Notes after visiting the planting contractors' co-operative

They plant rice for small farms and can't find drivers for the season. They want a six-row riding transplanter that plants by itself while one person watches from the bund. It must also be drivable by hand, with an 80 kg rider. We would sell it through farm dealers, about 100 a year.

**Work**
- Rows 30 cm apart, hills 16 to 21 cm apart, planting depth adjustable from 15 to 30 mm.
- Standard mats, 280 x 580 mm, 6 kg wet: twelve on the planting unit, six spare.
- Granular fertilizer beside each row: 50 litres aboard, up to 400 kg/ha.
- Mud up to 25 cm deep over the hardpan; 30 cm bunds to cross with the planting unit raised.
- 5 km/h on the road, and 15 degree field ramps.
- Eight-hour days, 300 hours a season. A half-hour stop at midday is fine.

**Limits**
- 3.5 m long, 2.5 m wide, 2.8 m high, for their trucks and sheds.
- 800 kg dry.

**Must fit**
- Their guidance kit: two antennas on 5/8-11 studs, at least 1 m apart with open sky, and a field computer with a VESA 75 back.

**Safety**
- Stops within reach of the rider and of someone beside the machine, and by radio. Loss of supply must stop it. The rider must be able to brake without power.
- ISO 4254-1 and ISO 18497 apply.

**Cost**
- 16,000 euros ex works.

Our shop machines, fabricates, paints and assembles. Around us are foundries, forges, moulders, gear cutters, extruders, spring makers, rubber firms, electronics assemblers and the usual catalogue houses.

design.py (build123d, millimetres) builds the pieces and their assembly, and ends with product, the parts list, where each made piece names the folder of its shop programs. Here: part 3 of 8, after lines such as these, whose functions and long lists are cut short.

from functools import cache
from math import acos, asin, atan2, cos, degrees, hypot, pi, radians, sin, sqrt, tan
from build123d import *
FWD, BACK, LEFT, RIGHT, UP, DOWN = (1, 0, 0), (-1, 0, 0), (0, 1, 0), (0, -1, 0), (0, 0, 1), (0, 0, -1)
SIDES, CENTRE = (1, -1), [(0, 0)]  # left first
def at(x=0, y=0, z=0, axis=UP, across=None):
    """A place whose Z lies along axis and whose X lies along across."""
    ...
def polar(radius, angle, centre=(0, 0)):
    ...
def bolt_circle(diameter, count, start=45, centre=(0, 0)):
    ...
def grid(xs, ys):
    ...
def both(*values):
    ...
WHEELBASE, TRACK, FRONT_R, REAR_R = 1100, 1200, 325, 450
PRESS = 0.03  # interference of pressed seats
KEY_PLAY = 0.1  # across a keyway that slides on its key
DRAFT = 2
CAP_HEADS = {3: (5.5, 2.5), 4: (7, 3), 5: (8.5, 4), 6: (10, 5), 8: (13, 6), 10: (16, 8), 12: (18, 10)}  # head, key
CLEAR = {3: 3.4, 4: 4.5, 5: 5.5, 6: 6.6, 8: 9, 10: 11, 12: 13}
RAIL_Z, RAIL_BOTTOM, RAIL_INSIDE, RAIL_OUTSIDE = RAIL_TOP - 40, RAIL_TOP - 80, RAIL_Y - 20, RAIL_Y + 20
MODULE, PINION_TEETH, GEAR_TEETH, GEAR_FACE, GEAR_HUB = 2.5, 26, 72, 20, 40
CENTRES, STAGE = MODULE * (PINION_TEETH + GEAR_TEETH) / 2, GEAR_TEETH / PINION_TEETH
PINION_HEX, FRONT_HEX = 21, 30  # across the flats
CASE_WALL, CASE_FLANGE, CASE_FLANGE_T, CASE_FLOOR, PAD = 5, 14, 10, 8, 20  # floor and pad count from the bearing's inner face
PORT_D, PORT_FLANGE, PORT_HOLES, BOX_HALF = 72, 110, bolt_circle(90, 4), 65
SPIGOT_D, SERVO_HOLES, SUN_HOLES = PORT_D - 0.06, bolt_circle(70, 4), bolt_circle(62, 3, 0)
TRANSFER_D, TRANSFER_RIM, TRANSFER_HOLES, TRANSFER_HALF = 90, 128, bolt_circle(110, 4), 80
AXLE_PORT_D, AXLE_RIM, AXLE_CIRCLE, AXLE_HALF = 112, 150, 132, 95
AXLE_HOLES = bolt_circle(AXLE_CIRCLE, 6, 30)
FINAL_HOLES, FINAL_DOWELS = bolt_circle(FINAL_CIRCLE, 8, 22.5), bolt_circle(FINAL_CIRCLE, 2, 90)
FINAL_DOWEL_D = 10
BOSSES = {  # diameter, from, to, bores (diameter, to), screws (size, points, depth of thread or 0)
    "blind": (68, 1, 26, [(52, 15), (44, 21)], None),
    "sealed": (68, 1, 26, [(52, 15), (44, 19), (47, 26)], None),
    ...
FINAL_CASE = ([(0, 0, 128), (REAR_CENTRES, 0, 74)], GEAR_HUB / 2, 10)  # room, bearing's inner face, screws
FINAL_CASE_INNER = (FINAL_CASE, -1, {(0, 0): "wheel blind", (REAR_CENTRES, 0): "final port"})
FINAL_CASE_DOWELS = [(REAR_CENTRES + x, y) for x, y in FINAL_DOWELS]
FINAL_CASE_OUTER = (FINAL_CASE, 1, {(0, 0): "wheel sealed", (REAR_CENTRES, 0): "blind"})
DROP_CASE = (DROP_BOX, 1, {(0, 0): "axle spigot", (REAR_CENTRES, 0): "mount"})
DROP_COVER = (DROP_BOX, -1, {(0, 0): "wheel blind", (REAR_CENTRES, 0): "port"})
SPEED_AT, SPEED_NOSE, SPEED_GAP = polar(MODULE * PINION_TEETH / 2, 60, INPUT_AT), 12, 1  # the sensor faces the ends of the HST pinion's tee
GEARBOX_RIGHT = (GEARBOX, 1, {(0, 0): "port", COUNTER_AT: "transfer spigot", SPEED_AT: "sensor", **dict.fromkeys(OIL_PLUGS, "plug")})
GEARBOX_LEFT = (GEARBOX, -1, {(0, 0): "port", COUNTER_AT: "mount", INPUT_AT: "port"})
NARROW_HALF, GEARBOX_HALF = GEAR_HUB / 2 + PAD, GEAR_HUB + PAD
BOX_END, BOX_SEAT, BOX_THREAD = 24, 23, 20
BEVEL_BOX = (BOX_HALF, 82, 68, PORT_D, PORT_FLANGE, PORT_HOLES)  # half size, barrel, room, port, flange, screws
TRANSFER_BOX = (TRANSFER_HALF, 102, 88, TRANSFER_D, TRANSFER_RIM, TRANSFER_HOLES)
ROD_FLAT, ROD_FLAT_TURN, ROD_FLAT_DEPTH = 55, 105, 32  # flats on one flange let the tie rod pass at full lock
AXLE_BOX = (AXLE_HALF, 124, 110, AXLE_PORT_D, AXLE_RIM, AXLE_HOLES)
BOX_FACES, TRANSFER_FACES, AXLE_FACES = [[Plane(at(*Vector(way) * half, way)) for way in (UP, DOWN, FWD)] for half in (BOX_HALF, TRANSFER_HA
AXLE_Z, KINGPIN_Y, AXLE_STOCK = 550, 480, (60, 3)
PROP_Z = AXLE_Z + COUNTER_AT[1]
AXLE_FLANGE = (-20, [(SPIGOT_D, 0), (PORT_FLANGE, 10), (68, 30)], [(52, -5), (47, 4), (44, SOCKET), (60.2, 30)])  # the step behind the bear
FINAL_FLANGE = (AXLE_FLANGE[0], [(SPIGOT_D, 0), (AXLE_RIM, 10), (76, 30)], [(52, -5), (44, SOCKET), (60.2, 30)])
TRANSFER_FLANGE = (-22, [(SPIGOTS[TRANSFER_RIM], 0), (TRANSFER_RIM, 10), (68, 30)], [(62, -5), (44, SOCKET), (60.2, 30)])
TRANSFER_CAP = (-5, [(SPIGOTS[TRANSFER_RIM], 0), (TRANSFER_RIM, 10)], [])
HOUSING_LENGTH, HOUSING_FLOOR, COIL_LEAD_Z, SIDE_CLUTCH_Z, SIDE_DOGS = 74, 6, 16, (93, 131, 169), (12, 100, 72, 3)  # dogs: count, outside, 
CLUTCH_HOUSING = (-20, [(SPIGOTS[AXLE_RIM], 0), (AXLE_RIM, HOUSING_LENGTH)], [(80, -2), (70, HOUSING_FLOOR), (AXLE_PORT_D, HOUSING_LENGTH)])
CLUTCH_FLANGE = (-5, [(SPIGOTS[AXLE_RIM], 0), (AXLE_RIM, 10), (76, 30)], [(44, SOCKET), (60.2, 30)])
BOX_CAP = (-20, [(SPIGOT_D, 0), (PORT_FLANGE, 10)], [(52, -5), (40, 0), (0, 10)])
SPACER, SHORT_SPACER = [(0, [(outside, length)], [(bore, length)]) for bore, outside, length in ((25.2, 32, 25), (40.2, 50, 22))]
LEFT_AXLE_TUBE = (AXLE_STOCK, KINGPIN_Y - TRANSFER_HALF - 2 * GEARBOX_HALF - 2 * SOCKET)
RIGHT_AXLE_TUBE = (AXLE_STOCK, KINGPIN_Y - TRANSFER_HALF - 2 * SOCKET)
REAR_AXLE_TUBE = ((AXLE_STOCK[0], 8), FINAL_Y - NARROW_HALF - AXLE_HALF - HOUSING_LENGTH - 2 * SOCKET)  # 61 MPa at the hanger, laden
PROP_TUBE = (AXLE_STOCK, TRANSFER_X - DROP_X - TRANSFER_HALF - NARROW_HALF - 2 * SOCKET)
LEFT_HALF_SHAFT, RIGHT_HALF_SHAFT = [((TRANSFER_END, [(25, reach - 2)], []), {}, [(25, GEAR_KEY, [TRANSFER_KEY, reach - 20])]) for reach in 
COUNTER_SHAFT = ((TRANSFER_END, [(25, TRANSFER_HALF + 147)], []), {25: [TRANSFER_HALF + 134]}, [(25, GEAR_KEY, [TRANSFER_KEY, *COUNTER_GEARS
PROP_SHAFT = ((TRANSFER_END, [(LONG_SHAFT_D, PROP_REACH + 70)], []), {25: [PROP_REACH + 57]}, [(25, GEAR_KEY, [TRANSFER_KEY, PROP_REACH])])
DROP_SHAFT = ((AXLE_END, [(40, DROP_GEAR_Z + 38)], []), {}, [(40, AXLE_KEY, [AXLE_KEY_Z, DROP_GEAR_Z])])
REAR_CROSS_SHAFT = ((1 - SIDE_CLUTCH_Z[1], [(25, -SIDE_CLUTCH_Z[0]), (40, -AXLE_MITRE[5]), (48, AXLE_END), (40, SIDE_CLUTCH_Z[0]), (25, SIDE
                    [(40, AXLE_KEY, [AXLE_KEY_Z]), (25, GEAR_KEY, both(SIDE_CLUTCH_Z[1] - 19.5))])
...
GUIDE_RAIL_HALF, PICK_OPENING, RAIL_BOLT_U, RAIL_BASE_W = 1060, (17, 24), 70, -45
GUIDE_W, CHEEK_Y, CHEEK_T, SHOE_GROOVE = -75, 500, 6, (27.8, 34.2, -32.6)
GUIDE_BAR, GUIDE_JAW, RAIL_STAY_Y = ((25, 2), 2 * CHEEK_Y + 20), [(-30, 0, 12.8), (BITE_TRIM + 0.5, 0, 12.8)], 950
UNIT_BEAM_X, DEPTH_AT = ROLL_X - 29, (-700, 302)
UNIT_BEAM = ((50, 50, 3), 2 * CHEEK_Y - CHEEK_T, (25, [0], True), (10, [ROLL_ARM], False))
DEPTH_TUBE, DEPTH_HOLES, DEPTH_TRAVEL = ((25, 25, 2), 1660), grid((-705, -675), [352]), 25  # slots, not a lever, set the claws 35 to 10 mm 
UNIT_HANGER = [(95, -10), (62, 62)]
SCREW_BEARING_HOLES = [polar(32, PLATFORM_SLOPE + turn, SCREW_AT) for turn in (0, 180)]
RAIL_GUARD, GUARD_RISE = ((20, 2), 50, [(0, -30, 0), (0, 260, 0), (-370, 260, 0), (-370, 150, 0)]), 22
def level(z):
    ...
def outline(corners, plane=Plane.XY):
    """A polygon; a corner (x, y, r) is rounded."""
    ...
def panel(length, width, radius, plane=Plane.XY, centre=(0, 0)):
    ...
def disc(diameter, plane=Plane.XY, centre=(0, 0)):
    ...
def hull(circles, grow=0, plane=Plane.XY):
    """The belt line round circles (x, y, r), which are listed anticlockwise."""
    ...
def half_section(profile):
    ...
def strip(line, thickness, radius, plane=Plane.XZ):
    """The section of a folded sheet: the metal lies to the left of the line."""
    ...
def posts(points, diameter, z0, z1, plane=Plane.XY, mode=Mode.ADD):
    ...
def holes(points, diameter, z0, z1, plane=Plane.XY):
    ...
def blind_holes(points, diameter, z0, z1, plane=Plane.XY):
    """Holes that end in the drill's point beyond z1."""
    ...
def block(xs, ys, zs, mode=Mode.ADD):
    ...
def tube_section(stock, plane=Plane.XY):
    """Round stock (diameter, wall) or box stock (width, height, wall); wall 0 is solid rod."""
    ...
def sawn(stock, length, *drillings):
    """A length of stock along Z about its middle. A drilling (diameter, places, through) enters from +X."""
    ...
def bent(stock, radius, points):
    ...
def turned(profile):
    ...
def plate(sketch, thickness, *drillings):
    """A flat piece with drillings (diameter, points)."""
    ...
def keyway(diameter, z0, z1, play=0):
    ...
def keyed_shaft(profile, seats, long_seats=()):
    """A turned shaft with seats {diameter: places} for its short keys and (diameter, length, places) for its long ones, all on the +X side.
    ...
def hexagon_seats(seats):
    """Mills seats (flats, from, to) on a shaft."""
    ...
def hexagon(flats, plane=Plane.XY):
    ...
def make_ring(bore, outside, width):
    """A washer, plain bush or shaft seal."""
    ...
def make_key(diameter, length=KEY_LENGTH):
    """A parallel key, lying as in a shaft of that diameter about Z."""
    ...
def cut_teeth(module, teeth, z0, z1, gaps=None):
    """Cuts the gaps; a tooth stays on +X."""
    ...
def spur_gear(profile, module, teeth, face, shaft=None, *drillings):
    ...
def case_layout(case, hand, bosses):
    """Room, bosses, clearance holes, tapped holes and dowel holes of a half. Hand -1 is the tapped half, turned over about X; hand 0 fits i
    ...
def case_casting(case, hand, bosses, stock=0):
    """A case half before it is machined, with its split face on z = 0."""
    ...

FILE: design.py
def case_half(case, hand, bosses):
    (_, placed, clear, tapped, dowels), seat = case_layout(case, hand, bosses), case[1]
    with BuildPart() as half:
        add(case_casting(case, hand, bosses))
        for (x, y), kind in placed:
            _, low, high, bores, screws = BOSSES[kind]
            for (diameter, end), (_, start) in zip(bores, [(0, 0)] + bores):
                if diameter:
                    holes([(x, y)], diameter, seat + start, seat + end)
            if screws:
                size, points, depth = screws
                holes([(x + u, y + v) for u, v in points], size if depth else CLEAR[size], seat + high, seat + (high - depth if depth else low))
        for points, diameter in ((clear, CLEAR[6]), (tapped, 6), (dowels, 5)):
            if points:
                holes(points, diameter, 0, CASE_FLANGE_T)
    return half.part


def make_gearbox_right():
    return case_half(*GEARBOX_RIGHT)


def make_gearbox_left():
    return case_half(*GEARBOX_LEFT)


@cache
def make_final_case_inner():
    with BuildPart() as half:
        add(case_half(*FINAL_CASE_INNER))
        holes(FINAL_CASE_DOWELS, FINAL_DOWEL_D, FINAL_CASE[1], NARROW_HALF)
    return half.part


def make_final_case_outer():
    return case_half(*FINAL_CASE_OUTER)


def make_drop_case():
    return case_half(*DROP_CASE)


def make_drop_cover():
    return case_half(*DROP_COVER)


def faced(x, z0, z1, stock):
    """Trims a casting to its milled faces; their stock is drafted from the parting at y = 0."""
    corners = [(-150, z0 - stock), (x + stock, z0 - stock), (x + stock, z1 + stock), (-150, z1 + stock)]
    extrude(outline(corners, Plane.XZ), 110, both=True, taper=1.2 * bool(stock), mode=Mode.INTERSECT)


def bevel_box_casting(sizes, stock=0):
    half, barrel, _, _, flange, _ = sizes
    neck, rough = half - BOX_END, half + 10
    branch = [(0, 0), (barrel / 2, 0), (barrel / 2, neck - 8), (flange / 2, neck), (flange / 2, rough), (0, rough)]
    with BuildPart() as casting:
        revolve(outline(branch[2:] + [(r, -z) for r, z in branch[:1:-1]], Plane.XZ), Axis.Z)
        revolve(outline([(z, max(r - 1, 0)) for r, z in branch], Plane.XZ), Axis.X)
        faced(half, -half, half, stock)
    return casting.part


def bevel_box(sizes, faces):
    half, _, room, port, _, screws = sizes
    with BuildPart() as box:
        add(bevel_box_casting(sizes))
        holes(CENTRE, room, -half, half)
        holes(CENTRE, room - 1, 0, half, Plane.YZ)
        for face in faces:
            holes(CENTRE, port, -BOX_SEAT, 0, face)
            holes(screws, 8, -BOX_THREAD, 0, face)
    return box.part


def make_bevel_box():
    return bevel_box(BEVEL_BOX, BOX_FACES)


@cache
def make_transfer_box():
    with BuildPart() as box:
        add(bevel_box(TRANSFER_BOX, TRANSFER_FACES))
        with BuildSketch(level(TRANSFER_HALF)):
            for turn in both(ROD_FLAT_TURN):
                with Locations(polar(ROD_FLAT + 10, turn)):
                    Rectangle(20, TRANSFER_RIM, rotation=turn)
        extrude(amount=-ROD_FLAT_DEPTH, mode=Mode.SUBTRACT)
    return box.part


def make_axle_box():
    return bevel_box(AXLE_BOX, AXLE_FACES)


def flanged(profile, points=PORT_HOLES, size=8, z=(0, 10)):
    with BuildPart() as piece:
        revolve(half_section(profile), Axis.Z)
        holes(points, CLEAR[size], *z)
    return piece.part


@cache
def make_axle_flange():
    return flanged(AXLE_FLANGE)


def make_final_flange():
    with BuildPart() as flange:
        add(flanged(FINAL_FLANGE, FINAL_HOLES, 10))
        holes(FINAL_DOWELS, FINAL_DOWEL_D, 0, 10)
    return flange.part


def make_box_cap():
    return flanged(BOX_CAP)


def make_kingpin_sleeve():
    with BuildPart() as sleeve:
        add(flanged(KINGPIN_SLEEVE, TRANSFER_HOLES))
        holes(TRANSFER_HOLES, CAP_HEADS[8][0] + 1, SLEEVE_SCREW_Z, 10)
    return sleeve.part


@cache
def make_transfer_flange():
    return flanged(TRANSFER_FLANGE, TRANSFER_HOLES)


def make_transfer_cap():
    return flanged(TRANSFER_CAP, TRANSFER_HOLES)


def make_clutch_housing():
    with BuildPart() as housing:
        add(flanged(CLUTCH_HOUSING, AXLE_HOLES, z=(0, HOUSING_LENGTH)))
        holes([(0, COIL_LEAD_Z)], 6.5, 0, AXLE_RIM, Plane.YZ)  # the coil's lead is potted in it
    return housing.part


def make_clutch_flange():
    return flanged(CLUTCH_FLANGE, AXLE_HOLES)


def make_side_clutch_hub(driven):
    """The driving half is pressed on the cross shaft; the half shaft slides in the driven one."""
    (inner, middle, outer), (count, outside, inside, height) = SIDE_CLUTCH_Z, SIDE_DOGS
    way = 1 if driven else -1
    root = middle + way * height / 2
    with BuildPart() as hub:
        posts(CENTRE, 40, middle + way * 0.05, outer if driven else inner)
        posts(CENTRE, outside, root, root + way * 8)
        for k in range(count):
            angle, half = 360 * (k + driven / 2) / count, 90 / count - 0.05
            extrude(outline([polar(d / 2, angle + s * half) for d, s in ((inside, -1), (outside - 1, -1), (outside - 1, 1), (inside, 1))], level(root)), height - 0.2, dir=(0, 0, -way))
        holes(CENTRE, 25.03 if driven else 25 - PRESS, inner, outer)
        keyway(25, inner, outer)
    return hub.part


def make_kingpin_bush():
    return turned((-44.5, [(NECK_BORE, 0), BUSH_FLANGE], [(60, BUSH_FLANGE[1])]))


def make_grease_nipple():
    with BuildPart() as nipple:
        revolve(half_section((-5.5, [(6, 0), (5, 7), (6.5, 4, 10.5)], [])), Axis.Z)
        extrude(hexagon(7), 3)
    return nipple.part


def make_hub_carrier():
    return flanged(HUB_CARRIER, CARRIER_HOLES, 6, CARRIER_Z)


@cache
def make_spacer():
    return turned(SPACER)


def make_short_spacer():
    return turned(SHORT_SPACER)


def make_left_axle_tube():
    return sawn(*LEFT_AXLE_TUBE)


def make_right_axle_tube():
    return sawn(*RIGHT_AXLE_TUBE)


def make_rear_axle_tube():
    return sawn(*REAR_AXLE_TUBE)


def make_prop_tube():
    return sawn(*PROP_TUBE)


def make_left_half_shaft():
    return keyed_shaft(*LEFT_HALF_SHAFT)


def make_right_half_shaft():
    return keyed_shaft(*RIGHT_HALF_SHAFT)


def make_counter_shaft():
    return keyed_shaft(*COUNTER_SHAFT)


def make_prop_shaft():
    return keyed_shaft(*PROP_SHAFT)


def make_drop_shaft():
    return keyed_shaft(*DROP_SHAFT)


def make_rear_cross_shaft():
    return keyed_shaft(*REAR_CROSS_SHAFT)


def make_rear_half_shaft():
    return keyed_shaft(*REAR_HALF_SHAFT)


def make_kingpin_shaft():
    with BuildPart() as shaft:
        add(keyed_shaft(*KINGPIN_SHAFT))
        hexagon_seats(KINGPIN_FLATS)
        blind_holes(CENTRE, 8, KINGPIN_END, KINGPIN_END - END_THREAD)
    return shaft.part


def make_front_stub():
    with BuildPart() as stub:
        revolve(half_section(FRONT_STUB), Axis.Z)
        hexagon_seats(FRONT_FLATS)
    return stub.part


def make_rear_stub():
    with BuildPart() as stub:
        revolve(half_section(REAR_STUB), Axis.Z)
        hexagon_seats(STUB_FLATS)
    return stub.part


def knuckle_casting(stock=0):
    back, _, face = KNUCKLE_Z
    length, width, height = KNUCKLE_LUG
    with BuildPart() as casting:
        revolve(outline([(0, back - 7), (KNUCKLE_DRUM / 2, back, 12), (KNUCKLE_DRUM / 2, face + 10), (0, face + 10)], Plane.YZ), Axis.Z)
        posts(CENTRE, NECK, 0, NECK_TOP + 10, Plane.YZ)
        extrude(panel(2 * height, width, 6, Plane.XZ, (NECK_TOP, 0)), length / 2, both=True, taper=1.5)
        faced(NECK_TOP, 2 * back, face, stock)
    return casting.part


def make_knuckle():
    with BuildPart() as knuckle:
        add(knuckle_casting())
        holes(CENTRE, KNUCKLE_ROOM - 3, *KNUCKLE_Z[1:])
        holes(CENTRE, KNUCKLE_ROOM, HUB_CARRIER[0] - 2, KNUCKLE_Z[2])
        holes(CENTRE, NECK_BORE, 40, NECK_TOP, Plane.YZ)
        holes(CENTRE, BUSH_FLANGE[0] + 0.5, NECK_TOP - THRUST_DEPTH, NECK_TOP, Plane.YZ)
        holes(CENTRE, KINGPIN_SEAL[1], NECK_TOP - KINGPIN_SEAL[2] - 1, NECK_TOP, Plane.YZ)
        holes(NIPPLE_AT, 6, 0, NECK / 2)
        holes(CARRIER_HOLES, 6, KNUCKLE_Z[2] - 16, KNUCKLE_Z[2])
        holes(grid(both(*ARM_BOLTS), [0]), 8, NECK_TOP - KNUCKLE_LUG[2], NECK_TOP, Plane.YZ)
    return knuckle.part


def hanger(points):
    return plate(hull([(0, 0, 42)] + [(x, y, 20) for x, y in (points[0], points[-1])]), HANGER_T, (AXLE_STOCK[0] + 0.3, CENTRE), (CLEAR[10], points))


def make_front_hanger():
    return hanger(FRONT_HANGER)


def make_rear_hanger():
    return hanger(REAR_HANGER)

# ---------------------------------------------------------------- wheels


@cache
def make_wheel_hub():
    with BuildPart() as hub:
        revolve(half_section(WHEEL_HUB), Axis.Z)
        extrude(hexagon(FRONT_HEX), HUB_LENGTH, mode=Mode.SUBTRACT)
    return hub.part


def make_rear_hub():
    with BuildPart() as hub:
        revolve(half_section(REAR_HUB), Axis.Z)
        extrude(hexagon(WHEEL_HEX), HUB_LENGTH, mode=Mode.SUBTRACT)
    return hub.part


def spider(stock, radius, root, tip, *_):
    corners = []
    for angle in (0, 120, 240):
        corners += [polar(tip / 2, angle + turn, polar(radius + 1, angle)) for turn in (-90, 90)] + [(*polar(root / 2 / sin(radians(60)), angle + 60), 160)]
    with BuildPart() as piece:
        extrude(outline(corners), SPIDER_T / 2, both=True)
        posts(CENTRE, 2 * radius, -SPIDER_T, SPIDER_T, mode=Mode.INTERSECT)
        holes(CENTRE, WHEEL_HUB[1][-1][0] + 0.3, -SPIDER_T, SPIDER_T)
    return piece.part


def rim(stock, radius, *_):
    with BuildPart() as hoop:
        revolve(tube_section(stock, Plane.XZ.shift_origin((radius + stock[0] / 2, 0, 0))), Axis.Z)
    return hoop.part


def tyre(outer, stock, radius, root, tip, section, lugs):
    depth, half, corner = stock[0], stock[1] / 2, 2 * stock[2]
    side = [(radius + depth, half, corner), (radius + corner, half), (radius + corner, section[0][1])] + section[1:]
    with BuildPart() as piece:
        revolve(outline(side + [(c[0], -c[1], *c[2:]) for c in side[::-1]], Plane.XZ), Axis.Z)
        for row, (count, foot, wide, narrow, z0, z1) in enumerate(lugs):
            with BuildSketch(level(z0)):
                with PolarLocations((foot + outer) / 2, count, 180 * row / count):
                    Trapezoid(wide, outer - foot, degrees(atan2(outer - foot, (wide - narrow) / 2)), rotation=-90)
                Circle(outer - 0.01, mode=Mode.INTERSECT)
            extrude(amount=z1 - z0)
        revolve(panel(depth, 2 * half, corner, Plane.XZ, (radius + depth / 2, 0)), Axis.Z, mode=Mode.SUBTRACT)
    return piece.part


def make_front_spider():
    return spider(*FRONT_WHEEL)


def make_rear_spider():
    return spider(*REAR_WHEEL)


def make_front_rim():
    return rim(*FRONT_WHEEL)


def make_rear_rim():
    return rim(*REAR_WHEEL)


def make_front_tyre():
    return tyre(FRONT_R, *FRONT_WHEEL)


def make_rear_tyre():
    return tyre(REAR_R, *REAR_WHEEL)


# ---------------------------------------------------------------- engine, HST, brake and their push rods


def make_engine_plate():
    with BuildPart() as bed:
        add(plate(panel(*ENGINE_PLATE[:2], 3), ENGINE_PLATE[2], (200, CENTRE)))
        for x, y in ENGINE_FEET:
            extrude(hull([(x - shift, y, CLEAR[8] / 2) for shift in both(BELT_TAKE_UP)]), ENGINE_PLATE[2], mode=Mode.SUBTRACT)
        extrude(panel(300, 100, 15, centre=(BELT_NOTCH[0] + 150, BELT_NOTCH[1] + 50)), ENGINE_PLATE[2], mode=Mode.SUBTRACT)
    return bed.part


def make_control_lever():
    with BuildPart() as lever:
        extrude(hull([(0, 0, 15), (LEVER, 0, 9)]), LEVER_T)
        block(both(LEVER_SQUARE / 2 + 0.1), both(LEVER_SQUARE / 2 + 0.1), (0, LEVER_T), Mode.SUBTRACT)
        holes([(LEVER, 0)], 8, 0, LEVER_T)
    return lever.part


def make_brake_crank():
    return plate(hull([(0, 0, 21), (LEVER, 0, 9)]), LEVER_T, (BRAKE_JOURNAL, CENTRE), (10, [CRANK_PIN_AT]), (8, [(LEVER, 0)]))


def pedal_heel():
    dwell, top, foot, rest = HEEL_ANGLES
    with BuildSketch() as heel:
        with BuildLine():
            high, low = CenterArc((0, 0), HEEL_R + NEUTRAL_LIFT, dwell, top - dwell), CenterArc((0, 0), HEEL_R, foot, rest - foot)
            Line(high @ 1, low @ 0)
            Polyline(low @ 1, (-15, 0), (15, 0), (50, 10), high @ 0)
        make_face()
    return heel.sketch


def make_brake_pedal():
    with BuildPart() as pedal:
        extrude(hull([(0, 0, 21), (*polar(PEDAL_LENGTH, PEDAL_ANGLE), 11)]), LEVER_T)
        extrude(outline([(0, -16), (38, 5), (66, 5, 3), (66, 20, 6), (0, 20)]), LEVER_T)
        extrude(pedal_heel(), LEVER_T)
        block(both(BRAKE_SQUARE / 2 + 0.1), both(BRAKE_SQUARE / 2 + 0.1), (0, LEVER_T), Mode.SUBTRACT)
        holes(PEDAL_HOLES, 6, 0, LEVER_T)
        holes([PEDAL_HOOK], 4, 0, LEVER_T)
    return pedal.part


def make_pedal_pad():
    with BuildPart() as pad:
        add(channel(PEDAL_PAD, PAD_HALF, (8, grid((-22, -40, -58), (-20, 0, 20)), 0, 20)))
        holes(grid(PAD_SCREWS, [0]), CLEAR[6], -PEDAL_PAD[1], 0, Plane.YZ)
    return pad.part


def make_spring_tab():
    return plate(panel(*SPRING_TAB[:2], 2), SPRING_TAB[2], (5, [TAB_HOOK]))


def make_pedal_spring():
    wire, outside, length = PEDAL_SPRING
    return make_ring(outside - 2 * wire, outside, length)


def make_tensioner_tab():
    width, height, thickness = TENSIONER_TAB
    return plate(panel(width, height, 8, centre=(0, (height - width) / 2)), thickness, (CLEAR[10], CENTRE))


def make_rod_anchor():
    rise = RAIL_BOTTOM - PROP_Z + LEVER
    return plate(outline([(-18, 14, 8), (11, 14, 8), (11, -12, 20), (20 - ANCHOR_SWEEP, -rise), (-30 - ANCHOR_SWEEP, -rise)]), LEVER_T, (8, CENTRE))


def make_keyed_end(diameter, z0, z1, key):
    """The shaft of a bought unit, with its key."""
    with BuildPart() as shaft:
        posts(CENTRE, diameter, z0, z1)
        with Locations((0, 0, key)):
            add(make_key(diameter))
    return shaft.part


def make_keyed_hub(bore, outside, z0, z1):
    with BuildPart() as hub:
        posts(CENTRE, outside, z0, z1)
        holes(CENTRE, bore - PRESS, z0, z1)
        keyway(bore, z0, z1)
    return hub.part


def make_lever_shaft(z0, seat, square=LEVER_SQUARE):
    with BuildPart() as shaft:
        posts(CENTRE, 20, z0, seat)
        block(both(square / 2), both(square / 2), (seat, seat + LEVER_T - 0.5))
        posts(CENTRE, 10, seat, seat + LEVER_T + 13)
    return shaft.part


def make_brake_cam():
    with BuildPart() as shaft:
        add(make_lever_shaft(29, PEDAL_SEAT, BRAKE_SQUARE))
        posts(CENTRE, 32, BRAKE_DEPTH + 0.5, LEVER_SEATS[1] - 0.1)
        posts(CENTRE, BRAKE_JOURNAL - 0.08, BRAKE_DEPTH + 0.5, PEDAL_SEAT)
    return shaft.part


def make_differential():
    with BuildPart() as unit:
        posts(CENTRE, 42, -GEAR_HUB, GEAR_HUB)
        posts(CENTRE, 90, -4, GEAR_HUB - 3)
        posts(CENTRE, 100, -4, GEAR_HUB / 2 - GEAR_FACE / 2)
        with Locations((0, 0, GEAR_HUB / 2 + 1)):
            add(make_key(90))
        holes(CENTRE, 36.06, -GEAR_HUB, GEAR_HUB)
    return unit.part


def make_engine():
    crank = Plane(at(0, 0, CRANK_HEIGHT, LEFT))
    with BuildPart() as engine:
        extrude(panel(310, 360, 15), 8)
        extrude(panel(250, 280, 40), 185)
        for side in SIDES:
            bank = Plane(Pos(0, 0, CRANK_HEIGHT) * Rot(0, side * 32, 0))
            extrude(panel(100, 150, 20, bank), 205)
            extrude(panel(84, 130, 20, bank.offset(205)), 25, taper=15)
        posts(CENTRE, 80, 140, BELT_Y - 20, crank)
        posts([(0, -150)], 200, -195, -60, crank)
        holes(CENTRE, 25.1, 100, BELT_Y, crank)
        holes(ENGINE_FEET, CLEAR[8], 0, 8)
        add(at(-78, 75, 250, LEFT) * make_canister(100, 130))  # air cleaner
    return engine.part


def make_radiator():
    with BuildPart() as radiator:
        extrude(panel(300, 240, 12, Plane.XZ.offset(195), (0, 240)), 45)
        for x in range(-120, 121, 20):
            block((x - 5, x + 5), (-240, -232), (150, 330), Mode.SUBTRACT)
        posts([(100, -217)], 36, 360, 378)
    return radiator.part


def make_canister(diameter, length):
    with BuildPart() as can:
        posts(CENTRE, diameter, 0, length)
        fillet(can.edges().sort_by(Axis.Z)[-1], diameter / 8)
    return can.part


def make_muffler():
    x, y, z = EXHAUST_AT
    with BuildPart() as muffler:
        add(make_canister(90, 140))
        posts([(0, z)], 40, -y - 20, 0, Plane.XZ)
        posts([(y, z)], TAIL_PIPE[0][0] + 3, x, 0, Plane.YZ)
        holes([(y, z)], TAIL_PIPE[0][0] - 3, x, 0, Plane.YZ)
    return muffler.part


def make_tail_pipe():
    return bent(*TAIL_PIPE)


def make_oil_plug():
    with BuildPart() as plug:
        posts(CENTRE, 14, -12, 0)
        posts(CENTRE, 19, 0, 3)
        extrude(hexagon(6, level(3)), -7, mode=Mode.SUBTRACT)
    return plug.part


def make_breather():
    """An elbow whose cap stands up along Y."""
    with BuildPart() as breather:
        posts(CENTRE, 14, -12, 20)
        extrude(hexagon(17), 6)
        posts([(0, 13)], 9, -14, 0, Plane.XZ)
        posts([(0, 13)], 13, -20, -14, Plane.XZ)
    return breather.part


def make_engine_mount():
    with BuildPart() as mount:
        posts(CENTRE, 40, 0, MOUNT_HEIGHT)
        posts(CENTRE, 8, -18, MOUNT_HEIGHT + 18)
    return mount.part


def make_pulley():
    groove = [(-11, -2.15), *BELT_SECTION[1:3], (-11, 2.15)]
    with BuildPart() as pulley:
        add(make_keyed_hub(25, 2 * (PULLEY_R + BELT_SECTION[1][0]) - 0.5, -PULLEY_WIDTH / 2, PULLEY_WIDTH / 2))
        for middle in GROOVES:
            revolve(outline([(PULLEY_R + r, middle + z) for r, z in groove], Plane.XZ), Axis.Z, mode=Mode.SUBTRACT)
    return pulley.part


def make_v_belt():
    """Round both pulleys, and bent back under the idler, whose radius counts as negative."""
    wheels = [(0, 0, PULLEY_R), (*BELT_IDLER_AT, -BELT_IDLER_R - BELT_SECTION[1][0]), (BELT_RUN.length, 0, PULLEY_R)]
    pairs = list(zip(wheels, wheels[1:] + wheels[:1]))
    leave = [degrees(atan2(b[1] - a[1], b[0] - a[0]) - acos((a[2] - b[2]) / hypot(b[0] - a[0], b[1] - a[1]))) for a, b in pairs]
    with BuildPart() as belt:
        for k, (a, b) in enumerate(pairs):
            start, end, out = Vector(polar(a[2], leave[k], a)), Vector(polar(b[2], leave[k], b)), Vector(polar(1, leave[k]))
            section, sense = outline(BELT_SECTION, Plane(start, out, out.cross(Vector(UP)))), 1 if a[2] > 0 else -1
            revolve(section, Axis((*a[:2], 0), (0, 0, -sense)), sense * (leave[k] - leave[k - 1]) % 360)
            extrude(section, (end - start).length, dir=(end - start).normalized())
    return belt.part


def make_tensioner():
    with BuildPart() as tensioner:  # its sprung arm is drawn in one with its base
        extrude(hull([(0, 0, 16), (TENSION_ARM, 0, 22)], 0, level(-27)), 10)
        posts(CENTRE, 17, -17, PULLEY_WIDTH / 2)
        posts([(TENSION_ARM, 0)], 42, -17, TENSIONER_TOP)
        holes([(TENSION_ARM, 0)], 10, TENSIONER_TOP - 28, TENSIONER_TOP)
    return tensioner.part


def make_hst():
    with BuildPart() as hst:
        extrude(panel(170, 110, 18, centre=(-30, 0)), HST_DEPTH)
        extrude(panel(48, 70, 12, centre=(-91, 0)), -45)
        posts(CENTRE, SPIGOT_D, -10, 0)
        holes(CENTRE, 25.1, -10, 30.5)
        holes(CENTRE, 20.1, 49.5, HST_DEPTH)
        holes([(-PUMP_OFFSET, 0)], 25.1, 29.5, HST_DEPTH)
        holes([(0, NEUTRAL_Z)], NEUTRAL_D + 0.06, CENTRES - HEEL_R - NEUTRAL_LENGTH - NEUTRAL_LIFT - 1, CENTRES, Plane.YZ)
        holes(PORT_HOLES, CLEAR[8], 0, HST_DEPTH)
        holes(PORT_HOLES, 15, HST_DEPTH - HST_COUNTERBORE, HST_DEPTH)
        add(at(*FILTER_AT, BACK) * make_canister(60, 70))  # spin-on oil filter
    return hst.part


def make_neutral_plunger():
    """Its hardened tip is at the origin; a spring inside the HST shuts the valve."""
    with BuildPart() as plunger:
        with BuildSketch(Plane.XZ):
            with BuildLine():
                tip = CenterArc((0, NEUTRAL_D / 2), NEUTRAL_D / 2, -90, 90)
                Polyline(tip @ 1, (NEUTRAL_D / 2, NEUTRAL_LENGTH), (0, NEUTRAL_LENGTH), tip @ 0)
            make_face()
        revolve(axis=Axis.Z)
    return plunger.part


def make_brake():
    return flanged((0, [(PORT_FLANGE, BRAKE_DEPTH)], [(70.2, 28.5), (20.1, BRAKE_DEPTH)]), z=(0, BRAKE_DEPTH))


def make_planting_clutch():
    return flanged((0, [(PORT_FLANGE, 10), (74, 90)], [(44.2, 40.5), (20.1, 90)]))


@cache
def make_push_rod_case(eye=(0, ROD_WIDTH)):
    """An electric push rod along X, with its pins along Z."""
    axis = Plane((0, 0, ROD_WIDTH / 2), LEFT, FWD)
    with BuildPart() as case:
        posts(CENTRE, 22, eye[0] + 0.2, eye[1] - 0.2)
        posts(CENTRE, 18, 0, 16, axis)
        extrude(hull([(0, 0, 19), (38, 0, 19)], 0, axis.offset(15)), 30)
        posts(CENTRE, 33, 45, 185, axis)
        posts([(38, 0)], 36, 45, 103, axis)
        holes(CENTRE, 20.2, 50, 185, axis)
        holes(CENTRE, 10.1, 0, ROD_WIDTH)
    return case.part


@cache
def make_push_rod(eye=(0, ROD_WIDTH)):
    with BuildPart() as rod:
        posts(CENTRE, 22, eye[0] + 0.2, eye[1] - 0.2)
        posts([(0, ROD_WIDTH / 2)], 20, -150, 0, Plane.YZ)
        holes(CENTRE, 10.1, 0, ROD_WIDTH)
    return rod.part


@cache
def make_shoulder_screw(sizes=ROD_PIN):
    shoulder, length, thread, thread_length, head, height, key = sizes
    with BuildPart() as screw:
        posts(CENTRE, thread, -thread_length, 0)
        posts(CENTRE, shoulder, 0, length)
        posts(CENTRE, head, length, length + height)
        extrude(hexagon(key, level(length + height)), -4, mode=Mode.SUBTRACT)
    return screw.part


def make_plug_sensor(spigot, depth):
    return turned((-depth, [(spigot + 3 * PRESS, 0), (spigot + 10, 18)], []))


def make_speed_sensor():
    wall, reach = PAD - BOSSES["sensor"][1], GEARBOX_HALF + (GEAR_HUB - GEAR_FACE) / 2 - SPEED_GAP
    with BuildPart() as sensor:
        add(make_plug_sensor(25, wall))
        posts(CENTRE, SPEED_NOSE, -reach, -wall)
    return sensor.part


# ---------------------------------------------------------------- steering


def make_steering_case_top():
    with BuildPart() as half:
        add(case_half(*STEERING_CASE_TOP))
        holes(STEERING_CASE_DOWELS, FINAL_DOWEL_D, STEERING_CASE[1], PLATE_Z)
    return half.part


def make_steering_case_bottom():
    return case_half(*STEERING_CASE_BOTTOM)


def make_oval_case():
    return case_half(*OVAL_CASE)


def make_oval_cover():
    with BuildPart() as cover:
        add(case_half(*OVAL_COVER))
        holes([SHIFT_AT], SHIFT_D + 4, -70, 70, Plane.XZ)
        holes(TUBE_SCREW, 6, -35, 0, Plane.YZ)
        holes(FORK_STOP, 10, OVAL_SEAT, OVAL_SEAT + PAD)
    return cover.part


def make_steering_plate():
    return plate(panel(*STEERING_PLATE[:2], 3), STEERING_PLATE[2], (44, CENTRE), (CLEAR[8], PORT_HOLES), (FINAL_DOWEL_D, STEERING_DOWELS))


def make_steering_post():
    return sawn(*STEERING_POST)


def make_post_flange():
    return plate(disc(PORT_FLANGE), BOOSTER_Z - POST_TOP, (44, CENTRE), (CLEAR[8], PORT_HOLES))


def make_steering_pinion():
    with BuildPart() as pinion:
        add(keyed_shaft(*STEERING_PINION))
        cut_teeth(STEER_MODULE, STEER_TEETH, -GEAR_FACE / 2, GEAR_FACE / 2)
    return pinion.part


def stop_horn(side):
    """Its end lies flat on the case's rear wall at the stop."""
    (_, _, hub), (x, y, corner) = STEERING_CASE[0][0], STEERING_CASE[0][-1]
    normal = degrees(atan2(y, x) + acos((hub - corner) / hypot(x, y))) - STEER_STOP
    wall, (near, far) = hub - GEAR_FACE / 2 * tan(radians(DRAFT)), STOP_HORN
    corners = [(0, near), (0, far), (wall, far, 3), (wall, near, 3)][::side]
    return outline([(*polar(run, side * (normal - 90), polar(reach, side * normal)), *radius) for reach, run, *radius in corners])


def sector_blank():
    with BuildSketch() as blank:
        add([stop_horn(side) for side in SIDES])
        add(hull([(0, 0, 30), (*polar(SECTOR_R + 20, 4 - SECTOR_HALF), 9), (SECTOR_R, 0, 30), (*polar(SECTOR_R + 20, SECTOR_HALF - 4), 9)]))
        Circle(SECTOR_R, mode=Mode.INTERSECT)
        with Locations(*grid([85], both(30))):
            Circle(21, mode=Mode.SUBTRACT)
    return blank.sketch


def make_sector():
    with BuildPart() as sector:
        extrude(sector_blank(), GEAR_FACE)
        cut_teeth(STEER_MODULE, SECTOR_TEETH, 0, GEAR_FACE, range(-23, 23))
        extrude(hexagon(SECTOR_HEX), GEAR_FACE, mode=Mode.SUBTRACT)
        with Locations(*along(0, GEAR_FACE - SECTOR_RELIEF[2])):
            add(make_ring(*SECTOR_RELIEF), mode=Mode.SUBTRACT)
            add(make_ring(*SECTOR_RIM_RELIEF), mode=Mode.SUBTRACT)
    return sector.part


def make_sector_shaft():
    with BuildPart() as shaft:
        add(keyed_shaft(*SECTOR_SHAFT))
        hexagon_seats(SECTOR_FLATS)
    return shaft.part


def pitman_blank():
    return hull([(0, 0, 32), *[(*eye, 15) for eye in PITMAN_EYES]])


def make_pitman_arm():
    with BuildPart() as arm:
        add(plate(pitman_blank(), PITMAN_T, (12.2, PITMAN_EYES)))
        revolve(half_section((0, [(*PITMAN_BORE, PITMAN_T)], [])), Axis.Z, mode=Mode.SUBTRACT)
        keyway(SECTOR_D, 0, PITMAN_T)
    return arm.part


def make_steering_arm():
    """Its fork lies in the kingpin sleeve's groove, free of the wheel's load, and keeps the knuckle on when the wheel lifts."""
    end = polar(STEERING_ARM, ARM_SPLAY)
    with BuildPart() as arm:
        add(plate(hull([(0, 0, 45), (ARM_BOLTS[1], 0, 18), (*end, 16)]), ARM_T, (12.2, [end]), (CLEAR[8], grid(ARM_BOLTS, [0]))))
        extrude(hull([(-60, 0, 30.4), (0, 0, 30.4)]), ARM_T, mode=Mode.SUBTRACT)
        block((-50, -24), both(50), (0, ARM_T), Mode.SUBTRACT)
    return arm.part


def make_tie_rod():
    with BuildPart() as rod:
        extrude(hexagon(18), TIE_ROD_LENGTH / 2, both=True)
        for end in SIDES:
            holes(CENTRE, 12, end * TIE_ROD_LENGTH / 2, end * (TIE_ROD_LENGTH / 2 - TIE_ROD_THREAD))
    return rod.part


def make_rod_end():
    with BuildPart() as eye:
        posts(CENTRE, 32, -6, 6)
        posts(CENTRE, 11.9, 0, 18, Plane.YZ)
        posts(CENTRE, 12, 18, 54, Plane.YZ)
        Sphere(11.15, mode=Mode.SUBTRACT)
    return eye.part


def make_rod_end_ball():
    with BuildPart() as ball:
        Sphere(11.1)
        posts(CENTRE, 15, -BALL_WIDTH / 2, BALL_WIDTH / 2)
        holes(CENTRE, 12.05, -BALL_WIDTH, BALL_WIDTH)
    return ball.part


def make_ball_spacer():
    return turned(BALL_SPACER)


def make_shaft_coupling():
    with BuildPart() as coupling:
        revolve(half_section(SHAFT_COUPLING), Axis.Z)
        keyway(20, 0, 200)
        holes(grid([0], COUPLING_KEYS), 4, 0, SHAFT_COUPLING[1][0][0], Plane.XZ)
    return coupling.part


def make_lower_column():
    return keyed_shaft(*LOWER_COLUMN)


def make_upper_column():
    return keyed_shaft(*UPPER_COLUMN)


def make_servo_gear():
    with BuildPart() as gear:
        add(spur_gear(SERVO_GEAR, CLUTCH_MODULE, CLUTCH_TEETH, CLUTCH_FACE))
        keyway(14, SERVO_GEAR[0], SERVO_HUB[1])
        holes([(0, SERVO_HUB_SCREW)], 4, 0, SERVO_HUB[0], Plane.XZ)
    return gear.part


def make_column_gear():
    return spur_gear(COLUMN_GEAR, CLUTCH_MODULE, CLUTCH_TEETH, CLUTCH_FACE, None, (DOG_HOLE, bolt_circle(2 * DOGS[0][1], 6, 90)))


def make_dog_sleeve():
    with BuildPart() as sleeve:
        revolve(half_section(DOG_SLEEVE), Axis.Z)
        keyway(20, 0, OVAL_SEAT, KEY_PLAY)
        blind_holes(DOGS, 6, DOG_SLEEVE[0], DOG_SLEEVE[0] + 11)
    return sleeve.part


def make_dog_spring():
    wire, outside = DOG_SPRING
    return make_ring(outside - 2 * wire, outside, DOG_SPRING_Z[1] - DOG_SPRING_Z[0])


def make_shift_fork():
    return plate(outline(SHIFT_FORK + [(c[0], -c[1], *c[2:]) for c in SHIFT_FORK[::-1]]), FORK_T, (CLEAR[4], FORK_HOLES))


def make_shift_lever():
    with BuildPart() as lever:
        add(bent(*SHIFT_LEVER))
        holes(FORK_HOLES, 4, -SHIFT_D, SHIFT_D)
    return lever.part


def make_column_tube():
    return sawn(*COLUMN_TUBE)


def make_column_bush():
    return turned(COLUMN_BUSH)


def make_booster():
    with BuildPart() as booster:
        revolve(half_section((BOOSTER_Z, [(PORT_FLANGE, BOOSTER_Z + 20), (76, BOOSTER_Z + 70), (88, SERVO_Z), (49.95, SERVO_Z + 3)], [(32.2, SERVO_Z + 3)])), Axis.Z)
        block(both(30), (30, 56), (BOOSTER_Z + 80, BOOSTER_Z + 115))
        holes(PORT_HOLES, 8, BOOSTER_Z, BOOSTER_Z + 18)
        holes(SERVO_HOLES, 5, SERVO_Z - 12, SERVO_Z)
    return booster.part


def make_servo():
    with BuildPart() as servo:
        extrude(panel(60, 60, 5), -165)
        posts(CENTRE, 54, -190, -165)
        posts(CENTRE, 49.95, 0, 3)
        holes(CENTRE, 14.1, -20.2, 3)
        holes(SERVO_HOLES, 5, -12, 0)
    return servo.part


def make_steering_wheel():
    with BuildPart() as wheel:
        Torus(WHEEL_RIM, WHEEL_GRIP)
        revolve(half_section((WHEEL_BOSS[0], [(56, 84, WHEEL_BOSS[1])], [(*WHEEL_BORE, WHEEL_BOSS[1])])), Axis.Z)
        for angle in (70, 180, 290):
            extrude(outline([(26, -52), (WHEEL_RIM - 3, -7), (WHEEL_RIM - 3, 6), (26, -36)], Plane.XZ.rotated((0, 0, angle))), 15, both=True)
        keyway(20, *WHEEL_BOSS)
    return wheel.part


def make_monitor_pod():
    with BuildPart() as pod:
        extrude(panel(190, 200, 50, level(800), (15, 0)), -62, taper=22)
        holes(CENTRE, 40, 700, 800)
    return pod.part


def make_column_boot():
    """Stretched 5% over the column tube."""
    return turned((645, [(84, 62, 737)], [(38, 737)]))


# ---------------------------------------------------------------- lift


def make_tower_plate():
    return plate(outline(TOWER), TOWER_T, (20, [PIVOT, (PIVOT[0], PIVOT[1] + LINK_GAP)]), (8, VALVE_HOLES), (60, [(0, PIVOT[1] + LINK_GAP / 2)]))


def make_lift_link():
    return sawn(*LIFT_LINK, LINK_EYES)


def make_link_boss():
    return turned(LINK_BOSS)


def make_link_brace():
    return plate(panel(*LINK_BRACE[:2], 10), LINK_BRACE[2])


def make_tower_pin():
    return turned(TOWER_PIN)


def make_hitch_pin():
    return turned(HITCH_PIN)


def make_hitch():
    """A channel that stands along Y and opens toward +Z."""
    with BuildPart() as hitch:
        extrude(strip(*HITCH, Plane.XZ.offset(-HITCH_Z[0])), HITCH_Z[1] - HITCH_Z[0], dir=LEFT)
        holes(grid((0, LINK_GAP), [0]), 20, -HITCH_HALF, HITCH_HALF, Plane.YZ)
        holes([(0, -ROLL_DROP)], ROLL_BOSS[1][0][0] + 0.3, -HITCH_BACK, 0)
    return hitch.part


def make_roll_boss():
    return turned(ROLL_BOSS)


def make_roll_web():
    return plate(panel(*ROLL_WEB), HITCH_T, (ROLL_BOSS[1][0][0] + 0.3, CENTRE))


def make_roll_pin():
    return turned(ROLL_PIN)


def make_roll_ear():
    tip, _, back = ROLL_FORK
    with BuildPart() as ear:
        extrude(hull([(20 - ROLL_ARM, -35, 42), (-ROLL_FORK_T / 2, (tip + back) / 2, 17)]), LEVER_T)
        split(bisect_by=Plane.YZ.offset(-ROLL_FORK_T / 2), keep=Keep.BOTTOM)
    return ear.part


def roll_fork():
    (low, high), (tip, floor, back), front = LEVEL_EYE, ROLL_FORK, ROD_WIDTH - PIN_HEAD_GAP
    return outline([(-LEVER_T, tip), (low, tip, 2), (low, floor, 3), (high, floor, 3), (high, tip, 2), (front, tip, 2), (front, back, 8), (-LEVER_T, back)], level(-ROLL_FORK_T / 2))


def make_roll_tab():
    """A fork with its pin along X."""
    with BuildPart() as tab:
        extrude(roll_fork(), ROLL_FORK_T)
        holes(CENTRE, ROD_PIN[0], 0, ROD_WIDTH, Plane.YZ)
        holes(CENTRE, ROD_PIN[2], -LEVER_T, 0, Plane.YZ)
    return tab.part


def make_lift_cylinder():
    with BuildPart() as barrel:
        posts(CENTRE, 36, -HITCH_HALF, HITCH_HALF)
        posts(CENTRE, 30, 0, 25, Plane.YZ)
        posts(CENTRE, 50, 24, 440, Plane.YZ)
        posts([(RAM_PLUG_X, 0)], 14, -38, 0, Plane.XZ)
        holes(CENTRE, 25.1, 82, 440, Plane.YZ)
        holes(CENTRE, 20.05, -70, 70)
    return barrel.part


def make_lift_ram():
    with BuildPart() as ram:
        posts(CENTRE, 36, HITCH_T + 0.5 - HITCH_HALF, HITCH_HALF - HITCH_T - 0.5)
        posts(CENTRE, 25, -RAM_LENGTH, 0, Plane.YZ)
        holes(CENTRE, 20.05, -70, 70)
    return ram.part


def make_lift_valve():
    with BuildPart() as valve:
        add(plate(panel(50, 95, 4, centre=(60, 825)), 46, (CLEAR[8], VALVE_HOLES)))
        posts([(825, 23)], 38, 85, 145, Plane.YZ)
    return valve.part


# ---------------------------------------------------------------- planting drive


def make_chain_case():
    return case_half(*CHAIN_CASE)


def make_centre_chain_case():
    return case_half(*CENTRE_CHAIN_CASE)


def make_feed_case():
    return case_half(*FEED_CASE)


def make_feed_cover():
    return case_half(*FEED_COVER)

def make_left_cross_tube():
    return sawn(*LEFT_CROSS_TUBE)


def make_right_cross_tube():
    return sawn(*RIGHT_CROSS_TUBE)


def make_cross_shaft():
    return keyed_shaft(*CROSS_SHAFT)


def make_input_sleeve():
    return flanged(INPUT_SLEEVE)


def make_input_shaft():
    return keyed_shaft(*INPUT_SHAFT)


def make_rotor_shaft():
    return keyed_shaft(*ROTOR_SHAFT)


def make_unit_hanger():
    return hanger(UNIT_HANGER)


@cache
def make_sprocket():
    with BuildPart() as sprocket:
        with BuildSketch():
            Circle(SPROCKET_R + 1.5)
            Circle(18, mode=Mode.SUBTRACT)
            with PolarLocations(SPROCKET_R + 0.6, SPROCKET_TEETH):
                Circle(CHAIN_ROLLER / 2 + 0.65, mode=Mode.SUBTRACT)
        extrude(amount=2.6, both=True)
        add(make_keyed_hub(25, 38, -GEAR_HUB / 2, GEAR_HUB / 2))
    return sprocket.part


def make_chain(phase, run):
    """A closed chain whose rollers lie in sprockets that are turned by phase."""
    step, centres = 360 / SPROCKET_TEETH, run * CHAIN_PITCH
    lead = (phase - 90) % step / step
    half = [polar(SPROCKET_R, 90 + (k + lead) * step) for k in range(SPROCKET_TEETH // 2)] + [((k + lead) * CHAIN_PITCH, -SPROCKET_R) for k in range(run)]
    line = [(0, 0, SPROCKET_R), (centres, 0, SPROCKET_R)]
    with BuildPart() as chain:
        for z in (-5.4, 2.9):
            extrude(hull(line, 4.1, level(z)), 2.5)
            extrude(hull(line, -4.1, level(z)), 2.5, mode=Mode.SUBTRACT)
        posts(half + [(centres - x, -y) for x, y in half], CHAIN_ROLLER, -2.9, 2.9)
    return chain.part


def make_yoke(diameter=36, length=YOKE_HUB[1], square=0):
    """A cardan yoke with its joint at the origin: on a keyed hub, or (square > 0) on the outer or inner (diameter 0) half of the telescope."""
    with BuildPart() as yoke:
        for x in (-28, 20):
            extrude(hull([(0, 0, 11), (0, 24, 11)], 0, Plane.YZ.offset(x)), 8)
        block(both(28), both(11), (24, YOKE_HUB[0]))
        holes(CENTRE, 12.06, -28, 28, Plane.YZ)
        if diameter:
            posts(CENTRE, diameter, YOKE_HUB[0] - 4, length)
        if square:
            block(both(square / 2), both(square / 2), (YOKE_HUB[0], length), Mode.SUBTRACT if diameter else Mode.ADD)
        else:
            holes(CENTRE, 20 - PRESS, *YOKE_HUB)
            keyway(20, *YOKE_HUB)
    return yoke.part


def make_cardan_cross():
    with BuildPart() as cross:
        block(both(9), both(9), both(9))
        for plane in (Plane.YZ, Plane.XZ):
            posts(CENTRE, 12, -27, 27, plane)
            posts(CENTRE, 16, -19.9, 19.9, plane)
    return cross.part


def rotor_casting(stock=0):
    spread = stock * tan(radians(DRAFT))
    with BuildPart() as casting:
        extrude(hull(ROTOR_SHAPE, spread, level(ROTOR_Z - stock)), ROTOR_TOP - ROTOR_Z + stock, taper=DRAFT)
        for x, foot, top, lean in ((0, 48, ROTOR_HUB_TOP, 8), (ARM_R, 58, ARM_BOSS_TOP, 16), (-ARM_R, 58, ARM_BOSS_TOP, 16)):
            extrude(disc(foot, level(ROTOR_TOP), (x, 0)), top + stock - ROTOR_TOP, taper=lean)
        extrude(hull(ROTOR_ROOM, spread, level(ROTOR_Z - stock)), ROTOR_FLOOR - ROTOR_Z + stock, taper=DRAFT, mode=Mode.SUBTRACT)
    return casting.part


def make_rotary_case():
    with BuildPart() as case:
        add(rotor_casting())
        for diameter, top in ARM_BORES:
            holes(grid(both(ARM_R), [0]), diameter, ROTOR_FLOOR, top)
        for side in SIDES:
            extrude(hull([(side * (ARM_R + run), 0, SLEEVE_SLOT[1] / 2) for run in (8, SLEEVE_SLOT[0])], 0, level(ARM_BOSS_TOP)), SLEEVE_SLOT[2], dir=DOWN, mode=Mode.SUBTRACT)
        holes(CENTRE, 20, ROTOR_FLOOR, ROTOR_HUB_TOP)
        keyway(20, ROTOR_FLOOR, ROTOR_HUB_TOP)
        holes(ROTOR_HOLES, CLEAR[5], ROTOR_Z, ROTOR_TOP)
    return case.part


def stud_pads():
    return [hull([(side * k * IDLER_R, 0, STUD_PAD_R) for k in (1, 2)]) for side in SIDES]


def make_rotary_cover():
    top = STUD_PAD_TOP - COVER_Z
    with BuildPart() as cover:
        extrude(hull(ROTOR_SHAPE), ROTOR_Z - COVER_Z)
        for pad in stud_pads():
            extrude(pad, top)
        for diameter, points in ((58, CENTRE), (STUD_D, grid(STUD_X, [0])), (5, ROTOR_HOLES)):
            holes(points, diameter, 0, top)
    return cover.part


def make_sun_gear():
    with BuildPart() as sun:
        add(flanged(SUN_GEAR, SUN_HOLES, 4, (46, 52)))
        cut_teeth(PLANET_MODULE, PLANET_TEETH, PLANET_Z - PLANET_FACE / 2, PLANET_Z + PLANET_FACE / 2)
    return sun.part


def make_idler_gear():
    return spur_gear(IDLER_GEAR, PLANET_MODULE, PLANET_TEETH, PLANET_FACE)


def make_planet_gear():
    return spur_gear(IDLER_GEAR, PLANET_MODULE, PLANET_TEETH, PLANET_FACE, None, (CRANK_PIN_D, [(-CRANK_PIN_R, 0)]))


def make_gear_stud():
    return turned(GEAR_STUD)


def make_arm_shaft():
    start, width, depth = CRANK_SLOT
    with BuildPart() as shaft:
        revolve(half_section(ARM_SHAFT), Axis.Z)
        extrude(hull([(-25, 0, width / 2), (-start, 0, width / 2)], 0, level(ARM_SHAFT[0])), depth, mode=Mode.SUBTRACT)
        with BuildSketch(level(ARM_Z[1])):
            Circle(ARM_SQUARE)
            Rectangle(ARM_SQUARE + PRESS, ARM_SQUARE + PRESS, mode=Mode.SUBTRACT)
        extrude(amount=LID_T, mode=Mode.SUBTRACT)
    return shaft.part


def arm_outline(reach=100):
    with BuildSketch() as shape:
        add(outline([(c[0], -c[1], *c[2:]) for c in ARM_SHAPE] + ARM_SHAPE[::-1]))
        Circle(ARM_SHAPE[0][1])
        Rectangle(2 * reach, 100, mode=Mode.INTERSECT)
    return shape.sketch


def spring_room(start=SPRING_ROOM[0]):
    """Its end is widened, so that the buffer lies flat."""
    with BuildSketch() as room:
        add(panel(SPRING_ROOM[1] - start, SPRING_WIDTH, 3.2, centre=((start + SPRING_ROOM[1]) / 2, 0)))
        add(panel(7, PUSHER_BUFFER[1] + 6.6, 3.2, centre=(SPRING_ROOM[1] - 3.5, 0)))
    return room.sketch


def make_planting_arm():
    with BuildPart() as arm:
        extrude(level(ARM_Z[0]) * arm_outline(), ARM_Z[1] - ARM_Z[0])
        for room, floor in ((hull(CAM_ROOM), ARM_FLOOR), (spring_room(), ARM_FLOOR), (spring_room(20), CAM_T / 2)):
            extrude(level(floor) * room, ARM_Z[1] - floor, dir=UP, mode=Mode.SUBTRACT)
        holes(CENTRE, 20, *ARM_Z)
        holes(LID_HOLES, 4, ARM_Z[1] - 12, ARM_Z[1])
        holes(LID_DOWELS, 5, *ARM_Z)
        holes(CENTRE, 8.1, SPRING_ROOM[1] - 1, ARM_SHAPE[-1][0], Plane.YZ)
        holes(CENTRE, PUSHER_SEAL[1], ARM_SHAPE[-1][0] - PUSHER_SEAL[2], ARM_SHAPE[-1][0], Plane.YZ)
        holes(grid(CLAW_HOLES, [0]), 4, -20, 20, Plane.XZ)
    return arm.part


def lid_square():
    return bolt_circle(ARM_SQUARE * sqrt(2), 4, CLAW_SET + 45)


def make_arm_lid():
    with BuildPart() as lid:
        add(plate(arm_outline(SPRING_ROOM[1] + 6), LID_T, (CLEAR[4], LID_HOLES), (5, LID_DOWELS)))
        extrude(outline(lid_square()), LID_T, mode=Mode.SUBTRACT)
    return lid.part


def cam_bore():
    with BuildSketch() as bore:
        Circle(CAM_BORE / 2)
        with Locations((CAM_FLAT - CAM_BORE / 2, 0)):
            Rectangle(CAM_BORE, 2 * CAM_BORE, mode=Mode.INTERSECT)
    return bore.sketch


def make_cam():
    rise = CAM_TOP - CAM_BASE
    foot, start, crest, edge = polar(CAM_BASE, CAM_STEP - CAM_UNDERCUT), polar(CAM_BASE, CAM_RISE), polar(CAM_TOP, CAM_RISE + 180), polar(CAM_TOP, CAM_STEP)
    with BuildPart() as cam:
        with BuildSketch():
            with BuildLine():
                ThreePointArc(foot, polar(CAM_BASE, CAM_STEP), start)
                ThreePointArc(start, polar(CAM_BASE + rise / 2, CAM_RISE + 90, polar(rise / 2, CAM_RISE + 180)), crest)
                ThreePointArc(crest, polar(CAM_TOP, CAM_STEP - 60), edge)
                Line(edge, foot)
            make_face()
            add(cam_bore(), mode=Mode.SUBTRACT)
        extrude(amount=CAM_T / 2, both=True)
    return cam.part


def make_cam_sleeve():
    with BuildPart() as sleeve:
        revolve(half_section(CAM_SLEEVE), Axis.Z)
        block((CAM_FLAT - 0.1, CAM_BORE), both(CAM_BORE), both(CAM_T / 2), Mode.SUBTRACT)
        holes([(0, SLEEVE_PIN_Z)], 3, 0, CAM_BORE, Plane.YZ)
    return sleeve.part


def tappet_outline():
    return outline([(c[0], -c[1], *c[2:]) for c in TAPPET] + TAPPET[::-1])


def make_tappet():
    with BuildPart() as tappet:
        block((FINGER_X - FINGER_R, TAPPET_LUG[1]), both(12), TAPPET_Z)
        block(TAPPET_LUG, both(12), (LUG_Z, TAPPET_Z[0]))
        posts([(FINGER_X, 0)], 2 * FINGER_R, FINGER_Z, TAPPET_Z[0])
        extrude(tappet_outline(), 12, both=True, mode=Mode.INTERSECT)
        extrude(hull(TAPPET_SLOT), 12, both=True, mode=Mode.SUBTRACT)
        holes(CENTRE, 6, *TAPPET_LUG, Plane.YZ)
    return tappet.part


def make_pusher_rod():
    return turned(PUSHER_ROD)


def make_pusher_foot():
    return plate(panel(19.5, 13, 2, centre=(3.25, 0)), 4, (6, CENTRE))


def make_pusher_spring():
    return plate(disc(11), TAPPET_LUG[0] - SPRING_ROOM[0] - 0.5, (9, CENTRE))


def make_claw():
    land, angle = CLAW_BEVEL
    with BuildPart() as claw:
        extrude(outline([(c[0], -c[1], *c[2:]) for c in CLAW] + CLAW[::-1]), CLAW_T)
        holes(grid(CLAW_HOLES, [0]), CLEAR[4], 0, CLAW_T)
        split(bisect_by=Plane(Pos(CLAW_TIP, 0, land) * Rot(0, angle, 0)), keep=Keep.BOTTOM)
    return claw.part


# ---------------------------------------------------------------- planting frame, floats and platform


def on_slope(u, w, *radius):
    """A point of the platform, seen from the side."""
    return *polar(w, PLATFORM_SLOPE + 90, polar(u, PLATFORM_SLOPE, PLATFORM_AT)), *radius


def make_cheek():
    seat, guide = RAIL_BASE_W - CHEEK_T, PLATFORM_TUBE_U[1]
    corners = [(-785, 410, 10), (-775, 335, 20), (-740, 296, 15), (-665, 296, 15), (-622, 410, 20), (-622, 500, 20), (-640, 620, 60),
               on_slope(guide + 30, -105, 20), on_slope(guide + 30, -48, 20), on_slope(guide - 40, -48), on_slope(guide - 70, -62), on_slope(92, -62), on_slope(84, seat), on_slope(30, seat), on_slope(24, -80, 10)]
    with BuildPart() as cheek:
        add(plate(outline(corners), CHEEK_T, (25.3, [on_slope(guide, GUIDE_W)]), (24, [SCREW_AT]), (6, SCREW_BEARING_HOLES), (96, [(-755, 520)]),
                  (CLEAR[8], DEPTH_HOLES), (CLEAR[10], [(CROSS_AT[0] + x, CROSS_AT[1] + z) for x, z in UNIT_HANGER])))
        extrude(panel(25.3, 25.3, 3, centre=DEPTH_AT), CHEEK_T, mode=Mode.SUBTRACT)
    return cheek.part


def make_unit_beam():
    return sawn(*UNIT_BEAM)


def make_guide_bar():
    return sawn(*GUIDE_BAR)


def make_depth_tube():
    return sawn(*DEPTH_TUBE)


def make_depth_plate():
    with BuildPart() as piece:
        extrude(panel(62, 98, 5, centre=(DEPTH_AT[0] + 9, DEPTH_AT[1] + 40)), CHEEK_T)
        extrude(panel(25.3, 25.3, 3, centre=DEPTH_AT), CHEEK_T, mode=Mode.SUBTRACT)
        for x, z in DEPTH_HOLES:
            extrude(hull([(x, z + rise, CLEAR[8] / 2) for rise in (0, DEPTH_TRAVEL)]), CHEEK_T, mode=Mode.SUBTRACT)
    return piece.part


def make_rail_guard():
    return bent(*RAIL_GUARD)
